Makers of chip-package substrates print fine copper wiring on large panels. Contact printing damages their masks and can't follow panels that have shrunk or grown in earlier steps. They need a step projection exposure machine: it images a mask onto the resist, one area after another, and aligns each panel by its corner marks.

The machine stands in a clean room at 22 to 24 °C and runs around the clock. Panels come from and return to a board line on its left. A line on its right may be added later, without rebuilding the machine. Operators must be safe from moving axes, ultraviolet light and lamp heat, and the machine must stay in place in an earthquake.

The maker is a special-machine builder making 20 machines a year. Its stores can kit at most 400 kinds of part and 1,500 pieces per machine, not counting cables, hoses and their ties.

| Item | Target or limit |
|---|---|
| Panel (given) | 510 x 515 mm, 0.4 to 1.4 mm thick |
| Mask (given) | 9-inch plate, 228.6 mm square, 5 mm thick |
| Resist (given) | exposed at 365 nm |
| Board line (given) | 900 to 965 mm above the floor |
| Finest pattern | 4 µm lines and spaces |
| Correction of panel size | at least ±500 ppm |
| Output | 75 panels an hour |
| Masks ready for automatic change | at least 5 |
| Room, doors shut, all projections included | 3.1 m wide, 3.6 m deep, 2.8 m high |
| Mass | 7,000 kg at most |
| Supply (given) | 200 V three-phase, 60 A |
| Safety | SEMI S2, IEC 60204-1 |
| Build cost | €1.2 million at most |

## Design

**What the brief asks in numbers**

75 panels an hour leaves 48 s per panel. I allow 14 s for the exchange, so 34 s remain for alignment and exposure. The hard loads are the weight of a vibration-free core, the stage's acceleration and the lamp's heat.

**Design decisions**

1. **Four shots, enlarged 2:1.** A quarter panel is about 255 x 258 mm. At 1:1 it doesn't fit a 228.6 mm mask. Nine 1:1 shots of 170 x 172 mm would fit, but leave 3.8 s per shot instead of 8.5 s. At 2:1 the mask pattern is 127.5 x 129 mm, and its 181 mm diagonal passes the 200 mm opening under the mask. The price is that mask errors are doubled on the panel.

2. **A slow lens with useful depth.** The aperture is 0.075 at the panel. Depth of focus is 0.365 / (2 x 0.075²) = ±32 µm, and a 4 µm line is 0.82 of wavelength over aperture. Of nine aspheric elements, eight sit in turned aluminium barrels and cells. The first element rides on a piezo stage with ±0.4 mm of travel. At 185 ppm per 0.1 mm, that corrects about ±740 ppm.

3. **Move the panel, not the lens.** Stage Y moves about 171 kg, so 600 N gives 3.5 m/s² and a 255 mm step takes about 0.6 s. Bridge and lens weigh about 850 kg and would need 3,000 N for the same acceleration. The last lens stands 30 mm above a 1 mm panel, too low for a loading hand. Loading is therefore 800 mm in front of the lens. The far shots need 929 mm of the 950 mm Y travel.

4. **Rail guides on stone.** The cost aim speaks against air bearings, so catalogue size 25 guides carry both axes: Y on lapped granite, X on the saddle. The saddle is 40 mm aluminium tooling plate across rails 760 mm apart; a 20 mm plate would have an eighth of the bending stiffness. Ironless motors don't pull on the plates. Three lifts of ±3 mm set focus and tilt, and cover the whole range of panel thickness.

5. **A core that floats inside the frame.** The granite is 1.6 x 1.8 x 0.35 m, about 2.9 t. At 0.5 m thick it would add 1.25 t and take the machine past 7 t. It carries stage, cast-iron bridge, lens and mask stage on four air isolators. The most loaded carries an estimated 11 kN of its 15 kN. Each isolator stands 325 mm inside a levelling foot, so the 200 x 100 x 10 mm bearer sees 3.6 kN m and about 21 MPa. Four M16 screws stand 5 mm clear in holes in the stone and catch it in an earthquake.

6. **Fold the light path.** Unfolded, the arc would stand 3.24 m above the floor, over the 2.8 m limit. Two mirrors put the lamp behind the lens with its arc at 1.56 m. The illuminator hangs from the roof rails, so its weight and heat stay off the core.

7. **A 5 kW lamp.** The machine draws at most 46 A, 17 A of it for the lamp. A 10 kW lamp would bring this to 63 A, over the supply. Exhaust air at 10 m³/min would warm by about 25 K if it took all 5 kW. A cold mirror sends the heat rays into a finned sink in that airflow.

8. **One stroke for two hands.** Conveyors stand 900 mm either side of the loading place. Two suction hands on one yoke, also 900 mm apart, load and unload in one stroke. Separate axes would need a second screw, guide and motor. At 800 mm/s the 40 mm lead turns at 1,200 rpm; a 20 mm lead would need 2,400 rpm, above the first whirling speed of about 2,000 rpm for a 16 mm screw over 990 mm. Rollers and raised lift pins both hold the panel at 911 mm, so the hands need one lower level. For now the right port is blanked and the load hand returns each panel to the left. Removing the blank and one panel stop opens the right side.

9. **Masks in a carried cassette.** Six slots at 40 mm pitch stand on a lift, and a vacuum hand takes masks to the holder. A gate drops and bars all slots when the cassette is lifted.

10. **Stop before a hand arrives.** Any outer door or stop button triggers a quick stop. With 1,200 N, 171 kg stops from 600 mm/s in 26 mm. The delay of switch and relay, and the stopping distances of transfer and mask changer, have yet to be worked out against a hand's reach. The panel slot is only 20 mm high.

**Making, at 20 machines a year**

- **Frames:** sawn S235 tube, welded. Axis pads, conveyor bars and hangers are welded on with 4 mm of stock, then faced and drilled from one datum. This keeps the milling to small faces.
- **Skin:** 304 sheet, laser cut and bent; 1.5 mm front doors, 2 mm side covers. No press tools are needed.
- **Bridge:** GJL-300 cast from foam patterns, so no permanent pattern is made for 20 decks and 40 legs a year. Castings are stress relieved before milling.
- **Stage plates and chuck:** milled aluminium. The chuck is lapped and hard anodised.
- **Lens barrels and cells:** turned and black anodised. Cells are lapped to height, those at the waist to about 1 µm, centred by rods through ports, then bonded.
- **Mask combs:** milled acetal, which is soft against quartz.
- **Bought:** lens elements, mirrors, lamp, guides, motors, actuators, isolators, interferometers, cameras, filters, blowers and switchgear.

**Assembly**

1. Weld the chamber frame, machine its seats, coat and level it.
2. Fit the panel transfer, mask library and isolators.
3. Build granite, stage, bridge, lens and mask stage aside. Bring them in from the back and lower them onto the isolators' cones.
4. Fit the earthquake screws, conveyors, mask changer and illuminator.
5. Equip the rear cabinet and bolt it on.
6. Fit front panels, doors and roof, then wiring and hoses.
7. Close sides and back, test the interlocks and expose test panels.

**Check against the brief**

The added cups and pins called for below aren't in the model yet: it still has four cups on each hand and four pins in the chuck.

- **Panel:** missed at 0.4 mm. The lifts' ±3 mm covers the 1 mm thickness range, but each hand holds a panel by four corner cups only, and the chuck raises it on four pins. A thin panel will sag strongly between them. Before release, each hand needs more cups along the panel's edges and the chuck more pins. Their number and places have to be worked out from the sag at 0.4 mm: the pins must clear the motor under the chuck and its vacuum grooves, and each hand's distributor has ports for four cups only. The kitting limit has room for one more piece only, so the others must be saved elsewhere.
- **Mask:** met; the nest is 229.4 mm square.
- **365 nm:** met by a filter, 2 nm wide.
- **Board line:** met, 911 mm. A line on the right needs only the blank and one panel stop removed.
- **4 µm lines:** to be tested. With a 3 nm filter, focus in the extreme corner would move an estimated 24 µm at the band edges. Added to 9 µm of field error and 9 µm of stage tilt, that exceeds ±32 µm. The lifts remove the tilt, but the remaining 33 µm would still just exceed it. The filter is therefore 2 nm wide, which cuts the 24 µm to 16 µm at most, and 16 + 9 = 25 µm lies within the depth of focus. It costs about a third of the light, so before release the exposure time has to be worked out again within the 34 s. The 7 µm left of the depth of focus must still be shown to cover the panel's unevenness and the slanting rays, for which the filter's band shifts. Lens spacings at the waist need lapping to about 1 µm, and the glass data must be replaced by melt data.
- **Size correction:** about ±740 ppm calculated; to be tested.
- **Corner marks:** to be tested. Four cameras on a 480 mm square read them; the buyer has yet to say where the marks lie.
- **75 panels an hour:** to be tested. Returning panels to the left gives up the one-stroke exchange, so the longer one must first be worked out against the 14 s.
- **Masks:** met, six.
- **Room:** met, 2.76 x 3.22 x 2.46 m including tower, pipes and exhaust box.
- **Mass:** to be weighed. The parts add up to about 6,800 kg, close to the limit.
- **Supply:** met, 46 A calculated.
- **22 to 24 °C clean room, continuous running:** to be tested. The lamp needs changing about every 1,000 hours. The life of guides, screw, cylinders and moving cables at up to 657,000 panels a year isn't worked out yet.
- **SEMI S2, IEC 60204-1:** to be tested. The earthquake load on the eight M16 floor anchors and the four catch screws has to be calculated before release. Opening the lamp house puts out the arc, and any outer door shuts the safety shutter; stray ultraviolet light and surface temperatures are still to be measured.
- **Cost:** not costed. Stock tube, bent sheet, foam patterns and catalogue guides serve it, but the parts list must be priced against the €1.2 million.
- **Kitting limit:** met so far, with 400 kinds and 1,499 pieces, not counting cables, hoses and their ties. The cups and pins to be added exceed it until other pieces are saved. To stay within it, rails and magnet tracks have fewer screws than their makers provide for, and each isolator has two. Whether these hold under load stays open until it is calculated and put to the makers.
- **Other weak spots:** the saddle sags an estimated 0.04 mm, more than the 7 µm left of the depth of focus. The lifts have the stroke for it, but its change along X must be worked out for their control. The 4 mm masking blades sag an estimated 0.45 mm in a 4 mm gap, so they don't touch.

design.py (build123d, millimetres) builds the pieces and their assembly, and ends with product, the parts list, where each made piece names the folder of its shop programs. Its other words: bodies: what moves as one, the first standing still; joins: how the copies of a body hold; joints: a tree, each at 0 in the pose drawn; stops: copies that meet at the end of a range; loops: pins that close a linkage; couples: gears, screws, belts and cables; springs: their two ends; order: each copy with the way it comes from, and how far; show: about six seconds of the product at work; yearly: how many are made in a year; spec: the ratings, loads, sizes and flows of such a product; drives: what moves each axis; tools: tool points with their payload; harnesses: wires and cables with their ends, holds and runs, cut to length. Part 1 of 8:

FILE: design.py
"""Step projection exposure system for 510 x 515 package substrate panels.

Sizes, then the plan of assembly (places, fastenings, joints), then one function a piece.
A size that is a pair runs from one value to the other; a single one is centred.
"""

import heapq
import math
from collections import Counter, defaultdict, namedtuple
from contextlib import contextmanager, nullcontext
from functools import partial
from itertools import accumulate, pairwise
from types import SimpleNamespace

from build123d import *


# ---------------------------------------------------------------- sizes: enclosure
WIDTH, DEPTH, HEIGHT = 2700, 3100, 2230
HALF = WIDTH / 2
SHEET, COVER, PAN_DEPTH, SEAM = 1.5, 2, 25, 3
FLOOR_GAP, PLINTH_Z, WAIST_Z, BAND_Z, FASCIA_Z = 15, 133.5, 1017.5, 1217.5, 2111.5
BAY_X, PLINTH_X = 535, 735
SIDE_DOOR_Y, SIDE_POST_Y, CHAMBER_END = 620, 1480, 2350
SIDE_PLINTH_Z, REAR_PLINTH_Z, REAR_SPLIT_Z = 126, 195, 1225

TUBE, BEAM, BEARER = 60, 100, 200  # frame sections
TUBE_WALL, SILL_WALL, BEAM_WALL, BEARER_WALL = 5, 5, 8, 10  # hot finished, and thick enough to be tapped
SILL_Z, THRESHOLD_Z = (30, 130), 150
LEDGE, SEAL = (10, 25), (12, 4.5)  # the doors squeeze the foam by a third
CORNER_GAP, RIB_WALL = 0.2, 2
FRAME_X, FRAME_Y, FRAME_Z = HALF - COVER, PAN_DEPTH + SEAM, HEIGHT - COVER
POST_X, INNER_X = FRAME_X - TUBE / 2, FRAME_X - TUBE
FRONT_Y, END_Y = FRAME_Y + TUBE / 2, CHAMBER_END - TUBE / 2
CABINET_Y, BACK_Y = CHAMBER_END + COVER + TUBE / 2, DEPTH - COVER - TUBE / 2
TOP_RAIL_Z, WAIST_RAIL_Z, DECK_RAIL_Z = FRAME_Z - TUBE / 2, 1005, 1193
SILL_MID, POST_Z = sum(SILL_Z) / 2, (SILL_Z[1], FRAME_Z - TUBE)
BEARER_Y, ISOLATOR_X, BEARER_FOOT_X, FOOT_X = (500, 1650), 650, 975, 1200
QUAKE_POST, QUAKE_POST_Y, QUAKE_PIN = (30, 80, 210), -50, (16, 300, 5)  # y counts from the bearer; pin: d, z, clearance
# Pads, conveyor bars and hangers are welded on with stock; they are faced, and drilled with the bearers, from one datum on the finished frame
AXIS_PAD, CONVEYOR_BAR, HANGER_D, WELD_STOCK = (1000, 80, 6), (TUBE, 500, 21), 30, 4
FOOT_PAD, FOOT_SPINDLE, EYE_PAD = (90, 48, 20), (20, 120), (40, 40, 12)

HINGE_Y, HINGE_INSET, HINGE_HEIGHT, HINGE_SCREWS = -22, 14, 134, 110
HINGE_BLOCK, HINGE_LEAF, HINGE_NOTCH = (31, 58), (-10, -4), (28, 144)
HINGE_STILE = (20, 6)
KNUCKLE_D, KNUCKLE_H, HINGE_PIN_D, DOOR_SWING = 22, 27, 10, 120
UPPER_HINGES, CONSOLE_HINGES = (1320, 1982), (1340, 1661, 1982)
INNER_HINGES, OUTER_HINGES = (510, 878), (236, 878)
STILES = {UPPER_HINGES: "Upper stile", CONSOLE_HINGES: "Outer stile", INNER_HINGES: "Inner stile", OUTER_HINGES: "Outer stile"}
WINDOW, PANE = (330, 395), (390, 455, 4)
WINDOW_X, WINDOW_Z = (255, 945), (633, 1702)
LATCH_X, LATCH_Z, LATCH_DROP = (32, 590), (632, 1600, 1667), 23  # the spindle, and the handle's middle below it
LAP_X, LAP_STRIPS = (-9, 18), {"Lower lap strip": (155, 970), "Upper lap strip": (1040, 2160)}
PANEL_HOLE, CAM_Y = 22.3, FRAME_Y + 0.3  # IEC 60947-5-1 mounting hole
DOOR_SWITCH_D, LATCH_CAM, CAM_RAMP = 20, ((-8, 22), 18, 3), (1.6, 20)  # ramp: rise, angle
DOOR_TARGET = 6  # thickness
SWITCH_LENGTH = FRAME_Y - SHEET - DOOR_TARGET
SEAM_RELIEF = (10, (WAIST_Z, 1308))  # x, z: the upper middle doors stand wider apart here
GAUGE_BLANKS = [((-1268, -840), (2006, 2100)), *[((x, x + 95), (1872, 1972)) for x in (-1130, -960, -762)]]
FASCIA_NOTCHES = [((1262, 1286), (FASCIA_Z, 2144)), ((BAY_X, 558), (2136, 2180))]
PLINTH_NOTCHES, PLINTH_NOTCH = (0, 290, 657, 815, 1145), (7, 14)
DRAWERS = {"Mask": ((-1262, -592), (1038, 1187)), "Keyboard": ((664, 1136), (1053, 1147))}
TRAY_DEPTH, TRAY_HEIGHT, TRAY_Z, DRAWER_SLIDE, DRAWER_TRAVEL = 290, 50, 1062, (13, 270, 35), 200

MONITOR_TUB = ((640, 1035), (1518, 1962), 90)  # x, z, depth
TOUCH_TUB = ((640, 968), (1251, 1493), 48)
SWITCH_TUB = ((1070, 1238), (1483, 1778), 35)
READER_TUB = ((1001, 1151), (1289, 1453), 110)
MONITOR, MONITOR_AT, VESA = (364, 45, 312), (840, 53, 1765), 100
TOUCH_PANEL, TOUCH_BODY, TOUCH_SCREWS, TOUCH_TILT = (314, 10, 228), (270, 40, 190), (292, 170), 15
SWITCH_COLUMNS, SWITCH_ROWS = (1116, 1196), [1745 - 58 * k for k in range(5)]
LOOM_PLATE, LOOM_AT = ((1005, 1148), (111.5, 113.5), (1425, 1770)), (1040, 1478)
MONITOR_PORT, MONITOR_EARS = (922, 1565, 44), (((690, 760), (935, 1015)), (1850, 1956))  # x, z, d; x of each, z
STOP_AT, TOWER_AT, RELEASE_AT = (1213, 0, 1299), (1194, -50, 2149), (620, 0, 1124)
RELEASE_BASE, RELEASE_TRAVEL = (30, 20, 9), 20

HOODS = {  # x, y, top
    "Loader hood": ((-1192, -646), (48, 708), 2385),
    "Stage hood": ((-298, 298), (140, 780), 2346),
    "Supply duct": ((420, 600), (200, 2720), 2375),
    "Exhaust box": ((900, 1320), (1670, 2170), 2459),
}
HOOD_RIM, RIM_SCREW, DUCT_X, HEPA_Y, BLOWER_Y = 20, 12, 510, 1830, 2600
AIR_LINK = ((420, 680), (2245, 2320))  # y, z: a sleeve feeds each fan filter hood from the duct on its right
EXHAUST_AT, EXHAUST_PORT, EXHAUST_D = (1100, 2020), (1805, 2343, 190), 150
TERMINAL_BOX, TERMINAL_BOX_AT = (33, 128, 88), (-646, 132, 2339)
FAN_FILTER, HEPA, BLOWER_AXIS = (500, 560, 70), (170, 610, 70), (52, -220)
FRESH_AIR, FRESH_AIR_X, FRESH_AIR_OUTLET, FRESH_AIR_RIM = (440, 300, 730), -840, (55, 350), 25  # outlet: reach, height
BLOWER_SCREWS = HOODS["Supply duct"][0][1] - HOODS["Supply duct"][0][0] + 2 * RIM_SCREW
ROOF_RIB, ROOF_RIB_X = (20, 40), 345
SIDE_HINGE_X, SIDE_HINGE_Y, SIDE_HINGE_Z, SIDE_KNUCKLE, SIDE_SWING = HALF + 6, 42, (1075, 1842), 40, 110
TOP_STRIP, WAIST_STRIP = ((180, 1310), (2195, FRAME_Z)), ((45, 1479), (995, 1027))
PORT_COVER, SERVICE_PLATE = ((95, 1420), (570, 955)), ((1010, 1420), (140, 240))
GRIP, GRIP_CUP = (140, 110), (104, 44)
PANEL_SLOT, INLET_SHELF, LEFT_SCREWS = (560, 20), (188, 500, 40), (240, 1180, 2140)  # the slot is too low for a hand
LIBRARY_DOOR = ((SIDE_DOOR_Y + 1, SIDE_POST_Y - 1), (1020, FRAME_Z))

# ---------------------------------------------------------------- sizes: inside
PANEL, PASS_LINE = (510, 515, 1), 900  # the level of the chuck
MASK, MASK_Z = (228.6, 228.6, 5), 1760  # 9-inch plate
LOAD_Y, LENS_Y, LAMP_Y, STATION_X = 500, 1300, 2060, 900
GRANITE = (1600, (150, 1950), (230, 580))
GRANITE_Z = GRANITE[2][1]
ISOLATOR_D, ISOLATOR_BASE, ISOLATOR_BOLTS = 220, (270, 224, 10), (240, 140)
INSERTS = {6: (14, 25), 16: (30, 45)}  # thread: outside, length

Guide = namedtuple("Guide", "block rail_size block_size height holes screw hole_pitch")
LARGE_GUIDE = Guide("Guide block", (23, 22), (84, 48), 40, 35, 6, 180)
SMALL_GUIDE = Guide("Small guide block", (15, 10), (59, 32), 16, 25, 3, 80)
Motor = namedtuple("Motor", "coil coil_size track_height screw")
LARGE_MOTOR = Motor("Stage motor coil", (400, 130, 12), 36, 6)  # ironless: the coil is a fin in a U of magnets, and pulls on neither plate nor guides
TRACK_SPINE, COIL_BAR, COIL_GAP = 22, (250, 24, 34), 1
COIL_BAR_Y = -(LARGE_MOTOR.coil_size[1] + COIL_BAR[1]) / 2 - COIL_GAP
SMALL_MOTOR = Motor("Mask motor coil", (80, 40, 9), 6, 3)
Slide = namedtuple("Slide", "plate size travel guide rail gauge blocks motor track motor_y force speed")
SLIDES = {
    "Y": Slide("Saddle", (460, 1040, 40), (0, 950), LARGE_GUIDE, 1400, 760, (-170, 170), LARGE_MOTOR, 1360, 32, 600, 600),
    "X": Slide("Stage carriage", (520, 460, 20), (-200, 200), LARGE_GUIDE, 920, 340, (-200, 200), LARGE_MOTOR, 810, 32, 600, 600),
    "Mask y": Slide("Mask saddle", (420, 520, 10), (-25, 25), SMALL_GUIDE, 130, 270, (0,), SMALL_MOTOR, 140, 185, 40, 100),
    "Mask x": Slide("Mask carriage", (420, 420, 10), (-25, 25), SMALL_GUIDE, 130, 270, (0,), SMALL_MOTOR, 140, 185, 40, 100),
}
BUFFER, STOP_POST, STOP_PIN, SCALE_Y, RAIL_SHOULDER = (12, 15), (80, 80), (14, 24), -100, (12, 680, 4)
BEARING_SEAT, ROLLER_SEAT = 27.98, 14  # press fits
NUT_SEAT, SERVO_PILOT, STEPPER_PILOT = 28.05, 50.05, 22.1  # ball nut, 60 mm servo flange, NEMA 17
FOCUS_GAP, FOCUS_TABLE, FOCUS_STROKE = 60, ((-300, 260), (-230, 340), 16), 6
LIFT, LIFT_CIRCLE, LIFT_BALL, VEE_SEAT = (150, 56, 36), 400, (12, 52), (24, (-7, 10), 60)  # ball: d, z; seat: d, z, angle
HOLD_DOWN, HOLD_DOWN_CIRCLE = (10, 100, 8, 13), 250  # shoulder: d, length; thread: d, length
TABLE_SPRING = (2, 15, 7, 33)  # wire, outside, active coils, free length: 95 N as fitted
THETA_MOTOR, CHUCK, CHUCK_LAND, CHUCK_LEDGE = (200, 64), (600, 600, 40), (520, 525), 16
BAR_MIRROR, BAR_MIRROR_AT, REFERENCE_PLATE = (520, 25, 102), ((0, 325), (-285, 70)), (120, 24)  # at: the rear one, and the left one, which reaches past the plate
VACUUM_ZONES = {20: (155, 200, 245), -20: (75, 110)}  # port's y: half sizes of its trenches
PIN_SQUARE, PIN_LIFT, PIN_RECESS, PIN_FRAME_Z = 356, 12, 1, -49
ROLLER_LINE = PASS_LINE + PIN_LIFT - PIN_RECESS
LASER_BENCH, LASER_BENCH_AT, BENCH_POST_X, POST_D = (1200, 170, 15), (0, 1880, 825), 400, 60

BRIDGE_LEG, LEG_X, BRIDGE_DECK, CAST_WALL, CAST_FLANGE = (200, 600, 555), 680, (1560, 640, 150), 20, 30
LEG_SEAT, DECK_STEP = (LEG_X - BRIDGE_LEG[0] / 2, BRIDGE_DECK[0] / 2), 5  # each leg lies against a machined shoulder of the deck
DECK_Z = GRANITE_Z + BRIDGE_LEG[2] - DECK_STEP
LENS_SEAT_Z = DECK_Z + BRIDGE_DECK[2]
LEG_BOLTS = [(20, y) for y in (-220, 0, 220)]
LENS_BORE, LENS_PILOT, LENS_FLANGE, LENS_BOLTS = 472, (471.9, 10), (580, 30), 530
LOWER_BARREL, UPPER_BARREL = (470, 430, (-320, 60)), (310, 270, 240)  # outside, bore, z
CELL_SEAT, CELL_WALL, CELL_PLAY, CELL_LEAD_IN, CELL_FLARE, CENTRING_PORT = 15, 12, 0.4, 3, 40, 8  # the play is the bond line
LENS_RIM, LENS_LEDGE, LENS_BOND, SCALE_STROKE = 8, 6, (3, 10), 0.8  # bond: thickness and height of the silicone round each rim
# The lens enlarges 2 x from mask to panel, telecentric on both sides, with a flat field of 362 and an aperture of 0.075.
# Crowns gather and flints spread, so the focus holds over the Band filter's 2 nm
Optic = namedtuple("Optic", "radius d terms", defaults=((),))  # the radius is positive with its centre below; terms: microns of sag at the edge, by r^4 to r^10
GLASSES = {"S-FSL5Y": (1.50401, -151), "PBM2Y": (1.66623, -485), "BAL35Y": (1.6126, -218), "S-FPL51Y": (1.51175, -135), "PBL25Y": (1.61926, -389), "fused silica": (1.47454, -146)}  # index at 365 nm, and its change in millionths a nm
ELEMENTS = {  # upper vertex below the mask, thickness, upper face, lower face, glass
    "Scale lens": (114.7, 54.4, Optic(230, 224, (-15868.2, 2856.3, -1001, 362)), Optic(-298, 226, (-12708.6, 5111.8, -2608, 553)), "S-FSL5Y"),
    "Upper waist lens": (339, 10.2, Optic(-129, 120, (-8622.3, 1565.5, 3779, -1726)), Optic(403, 128, (-908.8, -6975.5, 6389, -2028)), "PBM2Y"),
    "Collector lens": (367.4, 49.5, Optic(149.5, 142, (7285.6, -11554.3, 7414, -3410)), Optic(-133.1, 142, (5361.8, 3896.1, -4628, 753)), "BAL35Y"),
    "Pupil lens": (418.4, 50.3, Optic(117.4, 124, (3159.4, -179, -1107, 848)), Optic(902, 98, (-1864.4, 963.2, -1007, 323)), "S-FPL51Y"),
    "Meniscus lens": (476.2, 28.5, Optic(93.7, 92, (-4638.2, -199.1, -666, 164)), Optic(55.7, 84, (-3776.1, -468.7, -146, 24)), "PBM2Y"),
    "Lower waist lens": (579.8, 11.3, Optic(-65.1, 106, (4124.1, -3910.1, 960, -929)), Optic(-322, 150, (20213.4, -25838.9, 16061, -4177)), "PBL25Y"),
    "Relay lens": (638.4, 46.4, Optic(-141.8, 222, (11380.7, 39415.4, -31077, 9717)), Optic(888, 284, (-55587.2, 21628, -24639, 15943)), "fused silica"),
    "Field lens": (687, 72.7, Optic(3970, 316, (-14763.9, -4718.7, 13038, -6975)), Optic(-202, 328, (9828.8, 1779.4, -3749, 3613)), "PBM2Y"),
    "Exit lens": (761.2, 67.8, Optic(440, 376, (-5026.6, -47067.8, 35564, -7898)), Optic(-443, 378, (8915.5, -7144.1, -7461, 4956)), "PBM2Y"),
}
LOWER_CELLS = {"Exit": 70, "Field": 45, "Relay": 55, "Lower waist": 65, "Meniscus": 57, "Pupil": 56}  # heights, from the barrel's floor upward; the first is bored in the barrel
UPPER_CELLS = {"Collector": 30, "Upper waist": 45}
CAMERA_SQUARE, FOCUS_SENSOR_Y = 480, -265
MASK_POSTS, MASK_TABLE, MASK_TABLE_Z, MASK_APERTURE = (580, 520), (700, 600, 25), 1650, 200
MASK_ROTARY, MASK_HOLDER, MASK_NEST = (300, 20), (280, 280, 16), (229.4, 3)
NEST_LEAD_IN = (2, 0.5)  # chamfer, and the corner radius at its foot

ACTUATORS = {"Changer": (750, -30), "Library": (250, -100)}  # stroke, with 25 to spare at each end, and the slider's place from mid stroke
ACTUATOR, ACTUATOR_SLIDER = (80, 56), (110, 80, 72)
TRANSFER_TRAVEL, SCREW_LEAD = STATION_X + 20, 40  # 10 past each station; the long lead keeps the screw under its whirling speed
SCREW_END, DRIVE_HOUSING, YOKE_T = TRANSFER_TRAVEL / 2 + 20 + BUFFER[1], 70, 20
AXIS_BED_Y, AXIS_BED_T, AXIS_RAIL_Y, AXIS_CARRIAGE, SCREW_Z = (-130, 40), 20, -95, (220, (-130, -36)), 35
SCREW_D, JOURNAL_D, JOURNAL_FLAT, BEARING = 16, 12, 4.5, (12, 28, 8)  # 6001
BEAM_Y, TRANSFER_BEAM_Z, CHANGER_BEAM_Z, UPRIGHT_X = 865, ROLLER_LINE + 115 - AXIS_PAD[2], 1550 - AXIS_PAD[2], 1100
SCREW_Y = BEAM_Y - sum(AXIS_BED_Y) / 2
COLUMN_AT, COLUMN_TOP, LIBRARY_AT = (-957 - AXIS_PAD[2], 1115), 2000, (-700, LENS_Y, 1670)
SLOTS, SLOT_PITCH, COMB, COMB_Y, MASK_SEAT = 6, 40, (240, 22, 260), 129, (232, 2, 4.2)  # seat: length, depth, radius
LIBRARY_BACK, CASSETTE_SHELF = (15, (-230, -140, 110), (-185, -134, 60)), (240, 260, 18)  # back: thickness, y and z of its corners
CASSETTE_ROOM, CASSETTE_LIP, SLOT_HEIGHT = 20, 12, 18  # behind the combs, for the overtravel of the hand; before them, for the gate
CASSETTE_GATE, GATE_AT, GATE_DROP = (3, 18), (123.5, 116), 19
CASSETTE_PEGS, CASSETTE_HANDLE = (10, 240, 7), (130, 40, 30, 3)  # pegs: d, pitch, height; handle: length, depth, width, thickness
HAND_STROKE, HAND_CYLINDER, HAND_PLATE, CUP_SQUARE, CUP_STEM = 75, (93, 42, 112), (520, 6), 484, (4.8, 5)
CUP_HEIGHT, CUP_SQUEEZE, PAD_HEIGHT, PAD_SQUEEZE = 22, 3, 6, 2  # the end of a stroke squeezes the bellows on the panel, and on the mask
MASK_LIFT, MASK_CYLINDER, MASK_HAND_X, MASK_HAND_Y, MASK_PADS = 10, (60, 36, 85), 200, LENS_Y - BEAM_Y, (200, 180)
CHANGER_X = MASK_HAND_X + LIBRARY_AT[0] / 2
ROLLERS, ROLLER_PITCH, ROLLER_D, PULLEY_D, BELT_D, BELT_Y = 4, 156, 40, 28, 4, (271, 278)
ROLLER_FLANGE, PANEL_STOP, PANEL_STOP_Y = (50, (258.5, 263.5, 266)), (20, 88), 60  # d, and foot, tip and back of its cone; d, height
CONVEYOR_TRAY, CONVEYOR_Z, CONVEYOR_CHEEK, CONVEYOR_LEGS = (580, 592, 10), ROLLER_LINE - 90, (580, 12, 85), (900, 1175)

HANGER_X, HANGER_Y = 310, (1020, SIDE_POST_Y, END_Y)
OPTICS_BED = (700, (990, 2345), (1870, 1890))
BEAM_Z, ARC_Z, SHUTTER_Y, SHUTTER_X, SHUTTER_SWING = 2020, 1560, 1865, 60, 60
SHUTTER_VENT = (50, (1810, 1850))  # the exhaust draws a jet of chamber air up over the shutter blades
OPTICS_HOOD, SHUTTER_PORT, MONITOR_LEAD = (400, (1150, 2220), 2160), (-130, 1810), (-165, 1500)
DUCT_RUN, DUCT_RISE, DUCT_FLANGE, DUCT_BOLTS = EXHAUST_AT[0] - OPTICS_HOOD[0] / 2, FRAME_Z - BEAM_Z, (200, 3), 180
OPTICS = {"Collimator": 1750, "Integrator": 1680}  # the collimator stands its focal length, 120, from the second focus
SHUTTER_BLADE, OPTICS_HATCH = (108, 76, 3), ((1190, 2180), (1905, 2145))  # blade: radius, angle, thickness; hatch: y, z
OPTIC_D, CONDENSER_D, MIRROR, MIRROR_CARRIER, CHEEK_X = 120, 220, (220, 260, 15), (262, 280, 10), 125
COLD_MIRROR, MIRROR_GAP, SINK_FINS = (237.6, 260, 12.5), 2, (17, 10, 3, 70)  # fins: count, pitch, thickness, height
LAMP_HOUSE, LAMP_PLATE, LAMP_WALL, LAMP_DOOR, LAMP_LEVELS = 448, 12, 2, 62, (1300, 1640, 1858)
SHELF_VENTS = 376
ANODE_Z, LAMP_FILTER, BUSHING_DROP = 2 * ARC_Z - LAMP_LEVELS[0] - LAMP_PLATE - 70, (305, 292), 70
ELLIPSE, REFLECTOR_DEPTH, REFLECTOR_RIM = (400, 226), 170, (410, 8)  # half axes
BLADE_STAGE, BLADE_STAGE_X, BLADE_TRAVEL = (170, 50, 26), 215, 70
BLADE_T, BLADE_GAP = 4, 4  # a tip sags 0.45

GEAR_PLATE, GEAR_PLATE_AT = (1330, 3, 850), (675, CABINET_Y + TUBE / 2, 675)
RETURN_AIR, RETURN_AIR_AT, DECK_T = (800, 500), (-660, 1600), 3
DRIP_TRAY, LEAK_SENSOR_AT = ((-1284, -200), (CHAMBER_END + COVER, 2680), (1270, 1320)), (-250, 2520)
WATER_Y, WATER_PITCH, UNION_STUB, DRAIN = 2620, 360, 120, (32, -1210, 450)  # drain: d, x, length; it passes 18 l/min, and the circuit 12
UTILITY_X = {"air": -640, "vacuum": -420}
UTILITY_Z, UTILITY_TOP = 210, 310
MAINS_Y, MAIN_SWITCH_Y, MAINS_Z, REAR_STOP_AT = 2970, 2690, 850, (-HALF, 2830, 1080)  # on the left rear cover; IEC 60204-1 puts the isolator 600 to 1900 high
CABINET_FAN, CABINET_FAN_AT = 150, (800, DEPTH, 220)
FLOOR_DEVICES = {"Lamp power supply": (330, (480, 380, 260)), "Image computer": (1120, (200, 350, 200))}  # x, size
FLOOR_DEVICE_Y, CABINET_FLOOR_Z, PLENUM_Z = 2800, SILL_Z[1] + DECK_T, DECK_RAIL_Z + TUBE / 2 + DECK_T

CABLE_TRAY, FLOOR_TRAY, POST_TRAY = (80, 60), (120, 80), (40, 20)  # width, depth
RISER, RISER_Y, ROOF_TRAY_Z, FLOOR_TRAY_X, POST_TRAY_Z = 850, 2265, 2060, 1075, 740
ROOF_TRAY_X, POST_TRAY_X, FRONT_TRAY_Y = INNER_X - CABLE_TRAY[0] / 2, BAY_X - (TUBE - POST_TRAY[0]) / 2, FRAME_Y + TUBE + CABLE_TRAY[0] / 2
PANEL_Y, PANEL_DUCT, PANEL_DUCT_X, PANEL_DUCT_Z = GEAR_PLATE_AT[1] + GEAR_PLATE[1], 80, (-1245, -100, 1245), (300, 700, 1050)
UPPER_ENTRY_Z, LOWER_ENTRY_Z, LAMP_ENTRY_X, ANODE_CORNER = 1132, 175, 130, 176
IGNITER, IGNITER_STEMS = ((84, 221), (158, 221), (-90, 0)), {"Cathode": (22, 50, 110, 190), "Anode": (30, 70, ANODE_CORNER, ANODE_CORNER)}  # stems: d, height, x, y
LAMP_EARTH_AT, DOOR_EARTH_AT, LUG_T = (0, 190), (1115, 1440), 1.5
TRAY_SLOTS, TRAY_OUTLETS, BEAM_RISER_Z = (260, 150), (785, 1535), 215  # slots: first, pitch
CLAMP_RISE, LOOP_BRACKET, STAGE_LOOP_X = 22, (52, 60, 175), 550
LOOP_CONDUIT = (17, 23)  # bore, outside: clean-room conduit keeps the long transfer loop from sagging
DISTRIBUTOR, DISTRIBUTOR_Y, MASK_HAND_T = (26, 24), 160, 12
HAND_PASSAGE, HOLDER_PASSAGE = (4, (-40, 45, 5), (1, 0, 0), 20), (4, (0, MASK_HOLDER[1] / 2, 6), (0, -1, 0), 35)  # d, mouth, way, depth

# ---------------------------------------------------------------- sizes: standard screws
PITCH = {3: 0.5, 4: 0.7, 5: 0.8, 6: 1, 8: 1.25, 10: 1.5, 12: 1.75, 14: 1, 16: 2, 20: 2.5, 22: 1, 32: 1.5}
CLEARANCE = {3: 3.4, 4: 4.5, 5: 5.5, 6: 6.6, 8: 9, 10: 11, 12: 13.5, 16: 17.5, 20: 22}
CAP_HEAD = {3: (5.5, 2.5), 4: (7, 3), 5: (8.5, 4), 6: (10, 5), 8: (13, 6), 10: (16, 8), 12: (18, 10), 16: (24, 14)}
BUTTON_HEAD = {3: (5.7, 1.65, 2), 4: (7.6, 2.2, 2.5), 5: (9.5, 2.75, 3)}
SCREW_LENGTHS = {  # the sizes kept in stock; screws and studs on axes, fans and latches are set with threadlocker
    "Button": {3: (6,), 4: (6, 10), 5: (8, 20)},
    "Cap": {3: (10, 16), 4: (20, 45), 5: (16, 35), 6: (16, 20, 25, 45), 8: (25,), 10: (35,), 12: (45,), 16: (50,)},
}
EYE_BOLT = (10, 17)  # DIN 580: thread, length
TAP_RUN_OUT = 3.2  # pitches of hole beyond a screw's tip: the tap's lead, and room under it

# ================================================================ plan of assembly
RIGHT, LEFT, BACK, FRONT, UP, DOWN = (Vector(v) for v in ((1, 0, 0), (-1, 0, 0), (0, 1, 0), (0, -1, 0), (0, 0, 1), (0, 0, -1)))
SIDES = (-1, 1)
Bore = namedtuple("Bore", "kind d at way depth")  # kind: clear, counterbore, tap, or stud for an outside thread
PLACES, HOLES, BODIES = defaultdict(list), defaultdict(list), defaultdict(list, frame=[])
PIECES, STOCK = {}, {}
JOINS, JOINTS, STOPS, LOOPS, SPRINGS, COUPLES, DRIVES, ORDER, HARNESSES = [], [], [], [], [], [], [], [], []
CABLE_WAYS, DUCT_GAPS, SWITCHES, EARTHS = defaultdict(list), [], {}, {}
bench = SimpleNamespace(origin=Location(), body="frame", steps=ORDER)


def span(size):
    return tuple(sorted(size)) if isinstance(size, tuple) else (-size / 2, size / 2)


def middle(size):
    return sum(span(size)) / 2


def length(size):
    return span(size)[1] - span(size)[0]


def around(centre, size):
    return centre - size / 2, centre + size / 2


def inset(size, by):
    return span(size)[0] + by, span(size)[1] - by


def sided(side, size):
    return span(tuple(side * v for v in size))


def corners(x, y, z=0):
    return [(i * x / 2, j * y / 2, z) for i in SIDES for j in SIDES]


def circle(d, count, z=0, start=45):
    angles = [math.radians(start + 360 * k / count) for k in range(count)]
    return [(d / 2 * math.cos(a), d / 2 * math.sin(a), z) for a in angles]


def row(count, pitch):
    return [(k - (count - 1) / 2) * pitch for k in range(count)]


def facing(at, z, x=RIGHT):
    return Location(Plane(at, x_dir=x, z_dir=z))


def spot(place):
    return place if isinstance(place, Location) else Location(Vector(place))


def point(at, origin=None):
    return tuple(round(v, 4) + 0 for v in ((origin or bench.origin) * spot(at)).position)


def heading(way, origin=None):
    origin = origin or bench.origin
    return tuple(round(v, 6) + 0 for v in (origin * spot(way)).position - origin.position)


def piece_of(copy):
    return copy.rpartition("-")[0]


def place_of(copy):
    return PLACES[piece_of(copy)][int(copy.rpartition("-")[2]) - 1]


def step(copies, way, travel=DEPTH):
    """One step of the order; a list of ways is a path, from the place outward."""
    move = {"path": [heading(leg) for leg in way]} if isinstance(way, list) else {"from": heading(way), "travel": travel}
    bench.steps.append({"put": copies, **move})


def lead_in(path):
    """The way by which the copies of the last step reach their place, if it isn't straight."""
    step(bench.steps.pop()["put"], path)


@contextmanager
def within(place=(0, 0, 0), body=None):
    """Places count from here, and copies belong to this body."""
    before = bench.origin, bench.body
    bench.origin, bench.body = bench.origin * spot(place), body or bench.body
    yield
    bench.origin, bench.body = before


@contextmanager
def aside(name, way=UP):
    """A group that is built on the bench and then brought in."""
    steps, bench.steps = bench.steps, []
    yield
    steps.append({"group": name, "steps": bench.steps})
    bench.steps = steps
    step(["@" + name], way)


def new_copy(piece, place, body=None):
    PLACES[piece].append(bench.origin * spot(place))
    copy = f"{piece}-{len(PLACES[piece])}"
    BODIES[body or bench.body].append(copy)
    return copy


def join(copy, **joins):
    for kind, others in joins.items():
        JOINS.extend([copy, other, kind] for other in ([others] if isinstance(others, str) else others))


def put_all(piece, places, way=UP, **joins):
    copies = [new_copy(piece, place) for place in places]
    step(copies, way)
    for copy in copies:
        join(copy, **joins)
    return copies


def put(piece, place=(0, 0, 0), way=UP, **joins):
    return put_all(piece, [place], way, **joins)[0]


def put_unit(fixed, moving, body, place=(0, 0, 0), way=UP):
    """The fixed and the moving part of a bought unit."""
    copies = [new_copy(fixed, place), new_copy(moving, place, body)]
    step(copies, way)
    return copies


def hole(copy, kind, d, at, way, depth):
    """Enters a hole in the hole table of the copy's piece, in the piece's coordinates."""
    to_piece = place_of(copy).inverse() * bench.origin
    entry = Bore(kind, d, point(at, to_piece), heading(way, to_piece), depth)
    if entry not in HOLES[piece_of(copy)]:
        HOLES[piece_of(copy)].append(entry)


def tapped(copy, d, points, way, depth):
    """Threads in a piece; the granite takes glued inserts."""
    if piece_of(copy) != "Granite base":
        for at in points:
            hole(copy, "tap", d, at, way, depth)
        return
    for at, insert in zip(points, put_all(f"Insert m{d}", points, glue=copy)):
        hole(copy, "clear", INSERTS[d][0] + 0.2, at, way, INSERTS[d][1])
        hole(insert, "tap", d, at, way, INSERTS[d][1])
    bench.steps.insert(1, bench.steps.pop())  # inserts go into the bare stone


def screws(kind, standard, d, points, way, through, into, grip, sunk=0, bite=None):
    """Screws that enter at the points, pass `grip` of the copies `through`, and go into a thread of `into`."""
    size = min(n for n in SCREW_LENGTHS[kind][d] if n >= grip - sunk + (bite or 1.2 * d))
    name, points = f"{kind} screw M{d}x{size}", [Vector(at) for at in points]
    PIECES[name] = {"bought": f"{standard} M{d}x{size}", "finish": "stainless steel"}
    through = [through] if isinstance(through, str) else through
    for at in points:
        for copy in through:
            hole(copy, "clear", CLEARANCE[d], at, way, grip)
        if sunk:
            hole(through[0], "counterbore", CAP_HEAD[d][0] + 1, at, way, sunk)
    tapped(into, d, [at + way * grip for at in points], way, size + sunk - grip + TAP_RUN_OUT * PITCH[d])
    copies = [new_copy(name, Location(Plane(at + way * sunk, z_dir=-way))) for at in points]
    step(copies, -way, size + sunk + 2)
    return copies


cap_screws = partial(screws, "Cap", "ISO4762")
button_screws = partial(screws, "Button", "ISO7380")


def screw_in(piece, places, into, d, depth):
    """Pieces with a threaded end of their own, which runs from their origin along -z."""
    places = [spot(place) for place in places]
    way = Vector(heading(DOWN, places[0]))
    tapped(into, d, [place.position for place in places], way, depth + TAP_RUN_OUT * PITCH[d])
    copies = put_all(piece, places, -way)
    hole(copies[0], "stud", d, places[0].position, way, depth)
    return copies


def lifting_threads(copy, points):
    """Threads for the eye bolts by which a heavy piece is lowered into place."""
    d, long = EYE_BOLT
    tapped(copy, d, points, DOWN, long + TAP_RUN_OUT * PITCH[d])


def panel_mount(piece, at, panel, thick=SHEET, out=FRONT, moving=None, d=22, nut="Ring nut"):
    """A device with a threaded neck, held in a round hole by its nut."""
    across = BACK if out.X else RIGHT
    place = facing(at, out, across)
    copies = put_unit(piece, *moving, place, out) if moving else [put(piece, place, out)]
    hole(copies[0], "stud", d, at, -out, 14)
    hole(panel, "clear", round(d + PANEL_HOLE - 22, 1), at, -out, thick)
    behind = Vector(at) - out * thick
    hole(put(nut, facing(behind, -out, across), -out), "tap", d, behind, -out, 6)
    return copies


def joint(name, kind, at, axis, travel=None, on=None, **more):
    """A joint carries the name of the body that it moves."""
    limits = {"range": list(travel)} if travel else {}
    JOINTS.append({"name": name, "type": kind, "on": on or bench.body, "moves": name, "at": point(at), "axis": heading(axis), **limits, **more})


def stop(name, at, *between):
    STOPS.append({"joint": name, "at": at, "between": between})


def drive(name, by, rated, speed, peak=None, brake=False):
    DRIVES.append({"joint": name, "by": by, "rated": rated, "peak": peak or rated, "speed": speed, "brake": brake})


def cut_to(piece, x, y, z, way=UP, **joins):
    """A tube, sheet or pan that is cut to the room which it fills; its origin is the middle of that room."""
    STOCK[piece] = length(x), length(y), length(z)
    return put(piece, (middle(x), middle(y), middle(z)), way, **joins)


# ---------------------------------------------------------------- frames
def tube_at(centre):
    return around(centre, TUBE)


def between(a, b):
    return inset((a, b), TUBE / 2)


def fit_feet(sill, x, y):
    for side in SIDES:
        at = (side * x, y, SILL_Z[0] - FOOT_PAD[2])
        for z, way in zip(SILL_Z, (UP, DOWN)):  # the spindle is turned from above
            hole(sill, "clear", CLEARANCE[FOOT_SPINDLE[0]], (side * x, y, z), way, BEARER_WALL)
        screw_in("Levelling foot", [facing(at, DOWN)], put("Foot pad", at, DOWN, weld=sill), *FOOT_SPINDLE)


def fit_eye(rail, x, y):
    """The eyes lift a bare frame, 1100 kg at most, under a spreader; the granite is lifted by pins of its own."""
    hole(rail, "clear", CLEARANCE[10], (x, y, FRAME_Z), DOWN, TUBE_WALL)
    screw_in("Lifting eye", [(x, y, FRAME_Z + EYE_PAD[2])], put("Eye pad", (x, y, FRAME_Z), weld=rail), *EYE_BOLT)


def weld_tray(piece, size, start, end, opening, to, way=UP):
    """A cable tray whose back runs from start to end."""
    start, end = Vector(start), Vector(end)
    STOCK[piece] = (end - start).length, *size
    return put(piece, facing((start + end) / 2, opening, end - start), way, weld=to)


def cable_way(name, copy, start, end):
    """One straight of a network of trays or ducts, by the line along which the cables lie."""
    CABLE_WAYS[name].append((copy, point(start), point(end)))


def weld_chamber_trays(f):
    level, back = ROOF_TRAY_Z + 32, FRAME_Y + TUBE
    f.roof_tray = {}
    for s in SIDES:
        x = s * FLOOR_TRAY_X
        tray = weld_tray("Floor tray", FLOOR_TRAY, (x, 160, SILL_Z[1]), (x, END_Y, SILL_Z[1]), UP, f.bearers, [UP * 30, FRONT * 2400])
        cable_way(("floor", s), tray, (x, 160, LOWER_ENTRY_Z - 12), (x, END_Y, LOWER_ENTRY_Z - 12))
        x, foot = s * (ROOF_TRAY_X + 4), ROOF_TRAY_Z - RISER
        tray = weld_tray("Riser tray", CABLE_TRAY, (s * INNER_X, RISER_Y, foot), (s * INNER_X, RISER_Y, ROOF_TRAY_Z), LEFT * s, f.post[s, END_Y])
        cable_way("roof", tray, (x, RISER_Y, UPPER_ENTRY_Z - 20), (x, RISER_Y, level))
        ends = [Vector(s * POST_TRAY_X, back, z) for z in (POST_TRAY_Z, ROOF_TRAY_Z - 60)]
        cable_way(("post", s), weld_tray("Post tray", POST_TRAY, *ends, BACK, f.door_post[s]), *(end + BACK * POST_TRAY[1] / 2 for end in ends))
        ends = [(s * ROOF_TRAY_X, y, ROOF_TRAY_Z) for y in (FRONT_Y, END_Y)]
        f.roof_tray[s] = weld_tray("Roof tray", CABLE_TRAY, *ends, UP, [f.post[s, y] for y in (FRONT_Y, SIDE_POST_Y, END_Y)])
        cable_way("roof", f.roof_tray[s], (x, RISER_Y, level), (x, FRONT_TRAY_Y, level))
    ends = [(s * (INNER_X - CABLE_TRAY[0] - 1), FRONT_TRAY_Y, ROOF_TRAY_Z) for s in SIDES]
    cable_way("roof", weld_tray("Front tray", CABLE_TRAY, *ends, UP, f.door_post.values()), (-x, FRONT_TRAY_Y, level), (x, FRONT_TRAY_Y, level))
    x, y, top = -FLOOR_TRAY_X, BEAM_Y + BEAM / 2, CHANGER_BEAM_Z + BEAM / 2
    tray = weld_tray("Beam tray", CABLE_TRAY, (x, y, BEAM_RISER_Z), (x, y, top), BACK, [f.transfer_beam, f.changer_beam])
    cable_way(("floor", -1), tray, (x, y + 34, LOWER_ENTRY_Z - 12), (x, y + 34, top))


ENTRIES = {  # the sheet that it snaps into, place, the side of its flange, window
    "Left upper entry": ("Return partition", (-ROOF_TRAY_X, CHAMBER_END, UPPER_ENTRY_Z), FRONT, (68, 46)),
    "Right upper entry": ("Plain partition", (ROOF_TRAY_X, CHAMBER_END, UPPER_ENTRY_Z), FRONT, (68, 46)),
    "Left lower entry": ("Return partition", (-FLOOR_TRAY_X, CHAMBER_END, LOWER_ENTRY_Z), FRONT, (104, 72)),
    "Right lower entry": ("Plain partition", (FLOOR_TRAY_X, CHAMBER_END, LOWER_ENTRY_Z), FRONT, (104, 72)),
    "Lamp entry": ("Plain partition", (LAMP_ENTRY_X, CHAMBER_END, LOWER_ENTRY_Z), FRONT, (68, 26)),
    "Plenum entry": ("Plenum floor", (PANEL_DUCT_X[1], PANEL_Y + PANEL_DUCT / 2, PLENUM_Z), UP, (68, 26)),
    "Roof entry": ("Middle roof", (ROOF_TRAY_X, 2140, HEIGHT), UP, (22, 22)),
    "Console entry": ("Roof tray", (ROOF_TRAY_X, FRONT_TRAY_Y, ROOF_TRAY_Z + SHEET), UP, (28, 28)),
}


def fit_entries(sheet, thick=COVER):
    for piece, (holder, at, out, _) in ENTRIES.items():
        if holder == piece_of(sheet):
            STOCK[piece] = thick
            put(piece, facing(at, out), out, snap=sheet)


def weld_chamber_frame():
    f = SimpleNamespace(sill={}, post={}, waist={}, top={}, door_post={}, bars={})
    across, along = 2 * INNER_X, (FRAME_Y, CHAMBER_END)
    f.sill[-1] = cut_to("Side sill", tube_at(-POST_X), along, SILL_Z)
    f.front_sill = cut_to("Front sill", across, tube_at(FRONT_Y), (SILL_Z[0], THRESHOLD_Z), weld=f.sill[-1])
    f.bearers = [cut_to("Bearer", across, around(y, BEARER), SILL_Z, weld=f.sill[-1]) for y in BEARER_Y]
    column_sill = cut_to("Column sill", across, around(COLUMN_AT[1], BEAM), SILL_Z, weld=f.sill[-1])
    end_sill = cut_to("Cross sill", across, tube_at(END_Y), SILL_Z, weld=f.sill[-1])
    f.sill[1] = cut_to("Side sill", tube_at(POST_X), along, SILL_Z, weld=[f.front_sill, *f.bearers, column_sill, end_sill])
    f.column = cut_to("Library column", around(COLUMN_AT[0], BEAM), around(COLUMN_AT[1], BEAM), (SILL_Z[1], COLUMN_TOP), weld=column_sill)
    for s in SIDES:
        x = tube_at(s * POST_X)
        for name, y in (("Corner post", FRONT_Y), ("Side post", SIDE_POST_Y), ("Side post", END_Y)):
            f.post[s, y] = cut_to(name, x, tube_at(y), POST_Z, weld=f.sill[s])
        f.door_post[s] = cut_to("Door post", tube_at(s * BAY_X), tube_at(FRONT_Y), (THRESHOLD_Z, POST_Z[1]), weld=f.front_sill)
        z = tube_at(WAIST_RAIL_Z)
        f.waist[s] = cut_to("Long waist rail", x, between(FRONT_Y, SIDE_POST_Y), z, weld=[f.post[s, FRONT_Y], f.post[s, SIDE_POST_Y]])
        cut_to("Short waist rail", x, between(SIDE_POST_Y, END_Y), z, weld=[f.post[s, SIDE_POST_Y], f.post[s, END_Y]])
        cut_to("Bay rail", between(s * BAY_X, s * POST_X), tube_at(FRONT_Y), z, weld=[f.post[s, FRONT_Y], f.door_post[s]])
        for seam in (BAND_Z, FASCIA_Z):
            cut_to("Seal ledge", between(s * BAY_X, s * POST_X), (FRAME_Y, FRAME_Y + LEDGE[0]), around(seam, LEDGE[1]), weld=[f.post[s, FRONT_Y], f.door_post[s]])
        for leg_x in CONVEYOR_LEGS:
            leg = cut_to("Conveyor leg", tube_at(s * leg_x), tube_at(LOAD_Y), (SILL_Z[1], CONVEYOR_Z - CONVEYOR_BAR[2]), weld=f.bearers[0])
            f.bars[s * leg_x] = cut_to("Conveyor bar", tube_at(s * leg_x), around(LOAD_Y, CONVEYOR_BAR[1]), (CONVEYOR_Z - CONVEYOR_BAR[2], CONVEYOR_Z), weld=leg)
    f.middle_rail = cut_to("Middle rail", between(-BAY_X, BAY_X), tube_at(FRONT_Y), tube_at(WAIST_RAIL_Z), weld=f.door_post.values())
    f.transfer_beam = cut_to("Transfer beam", across, around(BEAM_Y, BEAM), around(TRANSFER_BEAM_Z, BEAM), weld=f.waist.values())
    f.transfer_pad = put("Axis pad", (0, BEAM_Y, TRANSFER_BEAM_Z + BEAM / 2), weld=f.transfer_beam)
    rise = inset((TRANSFER_BEAM_Z, CHANGER_BEAM_Z), BEAM / 2)
    uprights = [cut_to("Changer upright", tube_at(s * UPRIGHT_X), tube_at(BEAM_Y), rise, weld=f.transfer_beam) for s in SIDES]
    f.changer_beam = cut_to("Changer beam", 2 * UPRIGHT_X + BEAM, around(BEAM_Y, BEAM), around(CHANGER_BEAM_Z, BEAM), weld=uprights)
    f.changer_pad = put("Axis pad", (CHANGER_X, BEAM_Y, CHANGER_BEAM_Z + BEAM / 2), weld=f.changer_beam)
    f.library_pad = put("Axis pad", facing((COLUMN_AT[0] + BEAM / 2, COLUMN_AT[1], COLUMN_TOP - AXIS_PAD[0] / 2), RIGHT, UP), weld=f.column)
    weld_chamber_trays(f)
    for s in SIDES:
        f.top[s] = cut_to("Side top rail", tube_at(s * POST_X), along, tube_at(TOP_RAIL_Z), weld=[f.post[s, y] for y in (FRONT_Y, SIDE_POST_Y, END_Y)])
    f.roof_rail = {y: cut_to("Hanger rail" if y in HANGER_Y else "Front top rail", across, tube_at(y), tube_at(TOP_RAIL_Z), weld=f.top.values()) for y in (FRONT_Y, *HANGER_Y)}
    f.hangers = {(s * HANGER_X, y): put("Hanger", (s * HANGER_X, y, OPTICS_BED[2][1]), [DOWN * 150, FRONT * 2400], weld=f.roof_rail[y]) for y in HANGER_Y[::-1] for s in SIDES}
    f.keepers = [put("Latch keeper", (s * (BAY_X + 27), FRAME_Y, z), FRONT, weld=f.door_post[s]) for s in SIDES for z in LATCH_Z[::2]]
    for name, y, bearer, sill in zip(("Front floor", "Rear floor"), pairwise((FRONT_Y, COLUMN_AT[1], END_Y)), f.bearers, (f.front_sill, end_sill)):
        seams = [bearer, sill, column_sill, *f.sill.values()]  # stitch welded; a fitter stands here to change the lamp
        floor = cut_to(name, 2 * POST_X, inset(y, 5), (SILL_Z[0] - DECK_T, SILL_Z[0]), DOWN, weld=seams)
        for at in grid(span(2 * BEARER_FOOT_X), around(place_of(bearer).position.Y, 130)):  # eight M16 floor anchors, beside the feet, take the SEMI S2 side load
            for copy, z, way in ((bearer, SILL_Z[1], DOWN), (bearer, SILL_Z[0], UP), (floor, SILL_Z[0], DOWN)):
                hole(copy, "clear", CLEARANCE[16], (*at, z), way, BEARER_WALL)
    x = (GRANITE[0] + QUAKE_POST[0]) / 2 + QUAKE_PIN[2]
    f.quake_posts = [put("Quake post", facing((s * x, y + QUAKE_POST_Y, SILL_Z[1]), UP, RIGHT * s), weld=bearer) for bearer, y in zip(f.bearers, BEARER_Y) for s in SIDES]
    put("Earth stud", (-POST_X, 1900, SILL_Z[1]), LEFT, weld=f.sill[-1])
    for bearer, y in zip(f.bearers, BEARER_Y):
        fit_feet(bearer, BEARER_FOOT_X, y)
    fit_feet(end_sill, FOOT_X, END_Y)
    for s in SIDES:
        fit_eye(f.top[s], s * POST_X, FRONT_Y)
        fit_eye(f.top[s], s * POST_X, END_Y)
        fit_eye(f.roof_rail[FRONT_Y], s * BAY_X, FRONT_Y)
    fit_entries(f.roof_tray[1], SHEET)
    return f


def weld_cabinet_frame():
    f = SimpleNamespace(sill={}, post={}, deck_rail={}, top={})
    across, along, ends = 2 * INNER_X, inset((CABINET_Y, BACK_Y), -TUBE / 2), (CABINET_Y, BACK_Y)
    f.sill[-1] = cut_to("Cabinet side sill", tube_at(-POST_X), along, SILL_Z)
    f.cross = {y: cut_to("Cross sill", across, tube_at(y), SILL_Z, weld=f.sill[-1]) for y in ends}
    f.sill[1] = cut_to("Cabinet side sill", tube_at(POST_X), along, SILL_Z, weld=f.cross.values())
    f.sill[0] = cut_to("Deck rail", TUBE, between(*ends), (SILL_Z[1] - TUBE, SILL_Z[1]), weld=f.cross.values())
    for s in (-1, 0, 1):
        for y in ends:
            f.post[s, y] = cut_to("Cabinet post" if s else "Partition post", tube_at(s * POST_X), tube_at(y), POST_Z, weld=f.sill[s] if s else f.cross[y])
    sheet = 2 * POST_X, inset(ends, 14)  # both floors lie on the frame all round, and are seal welded to it
    f.floor = cut_to("Cabinet floor", *sheet, (SILL_Z[1], CABINET_FLOOR_Z), weld=[*f.sill.values(), *f.cross.values()])
    for s in (-1, 0, 1):
        f.deck_rail[s] = cut_to("Deck rail", tube_at(s * POST_X), between(*ends), tube_at(DECK_RAIL_Z), weld=[f.post[s, y] for y in ends])
    rails = [cut_to("Deck cross rail", between(0, s * POST_X), tube_at(y), tube_at(DECK_RAIL_Z), weld=[f.post[0, y], f.post[s, y]]) for s, y in grid(SIDES, ends)]
    f.plenum_floor = cut_to("Plenum floor", *sheet, (PLENUM_Z - DECK_T, PLENUM_Z), weld=[*f.deck_rail.values(), *rails])
    for s in SIDES:
        f.top[s] = cut_to("Cabinet top rail", tube_at(s * POST_X), along, tube_at(TOP_RAIL_Z), weld=[f.post[s, y] for y in ends])
    f.roof_rail = {y: cut_to("Hanger rail", across, tube_at(y), tube_at(TOP_RAIL_Z), weld=[*f.top.values(), f.post[0, y]]) for y in ends}
    for y in ends:
        fit_feet(f.cross[y], FOOT_X, y)
        for s in SIDES:
            fit_eye(f.top[s], s * POST_X, y)
    return f


# ---------------------------------------------------------------- guides and drives
def fit_loop_clamp(piece, into, at, out, along=RIGHT):
    screw_in(piece, [facing(at, out, along)], into, 6, 7)


def fit_guide(guide, piece, long, base, mid, y, block_xs, body):
    STOCK[piece] = guide, long
    rail, high = put(piece, (mid, y, 0)), guide.rail_size[1]
    holes = row((long - 30) // guide.hole_pitch + 1, guide.hole_pitch)  # every third hole of a large rail and every second of a small one
    cap_screws(guide.screw, [(mid + x, y, high) for x in holes], DOWN, rail, base, high, sunk=1.5 * guide.screw)
    with within(body=body):
        return [(put(guide.block, (x, y, 0), RIGHT), x, y) for x in block_xs]


def screw_to_blocks(plate, thick, guide, blocks):
    for copy, x, y in blocks:
        with within((x, y, guide.height + thick)):
            cap_screws(guide.screw, corners(guide.holes, guide.holes), DOWN, plate, copy, thick, sunk=max(guide.screw + 1, thick - 13), bite=guide.screw)


def fit_stop_pin(base, edge, y):
    return screw_in("Stop pin", [(edge + math.copysign(STOP_PIN[0] / 2, edge), y, 0)], base, 6, 8)[0]

def fit_slide(name, body, base):
    """A plate on two guides along x, with a linear motor between its stops."""
    s = SLIDES[name]
    mid, under, thick = middle(s.travel), s.guide.height, s.size[2]
    blocks = [b for y in span(s.gauge) for b in fit_guide(s.guide, f"{name.split()[0]} rail", s.rail, base, mid, y, s.blocks, body)]
    piece, d, (coil_x, coil_y, _) = f"{name.split()[0]} magnet track", s.motor.screw, s.motor.coil_size
    STOCK[piece] = s.track, coil_y, s.motor.track_height
    track, high = put(piece, (mid, s.motor_y, 0)), s.motor.track_height
    if s.motor is LARGE_MOTOR:
        bays = math.ceil(s.track / 350)  # the screws stand in the spine, and are fewer than a track has
        track_screws = grid(row(bays + 1, (s.track - 30) / bays), [(coil_y - TRACK_SPINE) / 2])
        coil_screws = grid(row(3, 0.4 * COIL_BAR[0]), [COIL_BAR_Y])
    else:
        track_screws, coil_screws = ([at[:2] for at in corners(*size)[::3]] for size in ((s.track - 30, coil_y - 3 * d), (0.8 * coil_x, 0.7 * coil_y)))
    cap_screws(d, [(mid + x, s.motor_y + y, high) for x, y in track_screws], DOWN, track, base, high, sunk=max(d, high - 13))
    with within(body=body):
        coil = put(s.motor.coil, (0, s.motor_y, under), RIGHT if s.motor is LARGE_MOTOR else UP)
    if s.guide is LARGE_GUIDE:
        cut_to(f"{name} scale", around(mid, length(s.travel) + 60), around(SCALE_Y, 10), (0, 1), glue=base)
    with within(body=body):
        head = put("Scale head", (0, SCALE_Y, under)) if s.guide is LARGE_GUIDE else None
        plate = put(s.plate, (0, 0, under))
        screw_to_blocks(plate, thick, s.guide, blocks)
        with within((0, s.motor_y, under + thick)):
            cap_screws(d, coil_screws, DOWN, plate, coil, thick, sunk=max(d + 1, thick - 13))
        if head:
            cap_screws(4, [(x, SCALE_Y, under + thick) for x in row(2, 24)], DOWN, plate, head, thick, sunk=5)
    for side, end in zip(SIDES, s.travel):
        edge = end + side * s.size[0] / 2
        if head:
            buffer, = screw_in("Stop post", [(edge + side * STOP_POST[0] / 2, 0.3 * s.gauge, 0)], base, 16, 20)
        else:
            buffer = fit_stop_pin(base, edge, 60)
        stop(body, end, plate, buffer)
    joint(body, "slide", (0, 0, under), RIGHT, s.travel)
    drive(body, [track, coil], s.force, s.speed, 3 * s.force)
    return plate


def screw_to_pad(copy, pad, beam, d, points, thick, sunk):
    """Through a machined pad into the tube under it."""
    for at in points:
        hole(pad, "clear", CLEARANCE[d], Vector(at) + DOWN * thick, DOWN, AXIS_PAD[2] + d)
    cap_screws(d, points, DOWN, copy, beam, thick + AXIS_PAD[2], sunk)


def fit_transfer_axis(pad, beam):
    """A yoke on one guide along x, with a servo motor and a ball screw beside it."""
    body, rotor, end, top = "transfer", "transfer screw", SCREW_END, LARGE_GUIDE.height + YOKE_T

    def on_axis(x, way=RIGHT):
        return facing((x, 0, SCREW_Z), way, UP)

    with aside("transfer axis", [UP * 5, FRONT * 300, RIGHT * 2200]):
        bed = put("Transfer bed")
        blocks = fit_guide(LARGE_GUIDE, "Transfer rail", TRANSFER_TRAVEL + AXIS_CARRIAGE[0], bed, 0, AXIS_RAIL_Y, span(120), body)
        with aside("transfer screw set"):
            with within(body=body):
                ball_nut, screw = new_copy("Ball nut", on_axis(20)), new_copy("Ball screw", on_axis(0), rotor)
                step([ball_nut, screw], UP)
                bracket = put("Nut bracket", way=LEFT)
                cap_screws(5, [(28, 0, z) for z in around(SCREW_Z, 38)], LEFT, ball_nut, bracket, 8)
            housings, buffers = [], []
            for side, piece in zip(SIDES, ("Drive housing", "End housing")):
                outer, inner = put_unit("Bearing outer ring", "Bearing inner ring", rotor, on_axis(side * end, RIGHT * side), RIGHT * side)
                join(inner, press=screw)
                with aside(piece.lower(), RIGHT * side):
                    housings.append(put(piece, (side * end, 0, 0), press=outer))
                    buffers += screw_in("Buffer", [facing((side * end, -23, SCREW_Z), LEFT * side, UP)], housings[-1], 6, 8)
                    screw_in("Limit sensor", [facing((side * end, 23, SCREW_Z), LEFT * side, BACK)], housings[-1], 6, 8)
            with within(body=rotor):
                coupling = put("Coupling", on_axis(-end - 54), LEFT, clamp=screw)
            with within(on_axis(-end - DRIVE_HOUSING)):
                motor = put_unit("Servo case", "Servo shaft", rotor, way=DOWN)
                join(coupling, clamp=motor[1])
                cap_screws(5, circle(70, 4, -8), UP, motor[0], housings[0], 8)
        for housing, x in zip(housings, (-end - 42, end + 32)):
            cap_screws(6, [(x, y, 12) for y in row(2, 46)], DOWN, housing, bed, 12)
        with within(body=body):
            yoke = put("Transfer yoke", (0, 0, LARGE_GUIDE.height))
            screw_to_blocks(yoke, YOKE_T, LARGE_GUIDE, blocks)
            cap_screws(6, [(x, -50, top) for x in span(22)], DOWN, yoke, bracket, YOKE_T, sunk=9)
            fit_loop_clamp("Large loop clamp", yoke, (0, -70, top), UP)
    screw_to_pad(bed, pad, beam, 8, [(x, -24, 0) for x in row(4, 290)], AXIS_BED_T, sunk=11)
    lead_in([UP * 200, FRONT * 1000])
    joint(body, "slide", (0, AXIS_RAIL_Y, 20), RIGHT, span(TRANSFER_TRAVEL))
    joint(rotor, "hinge", (0, 0, SCREW_Z), LEFT)
    COUPLES.append({"follows": rotor, "drive": body, "ratio": 360 / SCREW_LEAD, "between": [screw, ball_nut], "unit": True})
    drive(body, motor, 175, 800, 525)
    for at, buffer in zip(span(TRANSFER_TRAVEL), buffers):
        stop(body, at, bracket, buffer)
    return yoke


def fit_actuator(name, pad, beam, force, speed, brake=False):
    (stroke, drawn), body = ACTUATORS[name], name.lower()
    unit = put_unit(f"{name} actuator", f"{name} slider", body)
    screw_to_pad(unit[0], pad, beam, 6, corners(stroke + 150, 60, ACTUATOR[1]), ACTUATOR[1], sunk=46)
    joint(body, "slide", (drawn, 0, ACTUATOR[1]), RIGHT, around(-drawn, stroke))
    drive(body, unit, force, speed, 3 * force, brake)
    return unit[1]


# ---------------------------------------------------------------- panel handling
ROLLER_Z = ROLLER_LINE - ROLLER_D / 2 - CONVEYOR_Z
CHEEK_Y = CONVEYOR_TRAY[1] / 2 - CONVEYOR_CHEEK[1]
ROLLER_BODY, ROLLER_WHEELS = 2 * (CHEEK_Y - 1.2), [around(z, 20) for z in row(5, 120)]
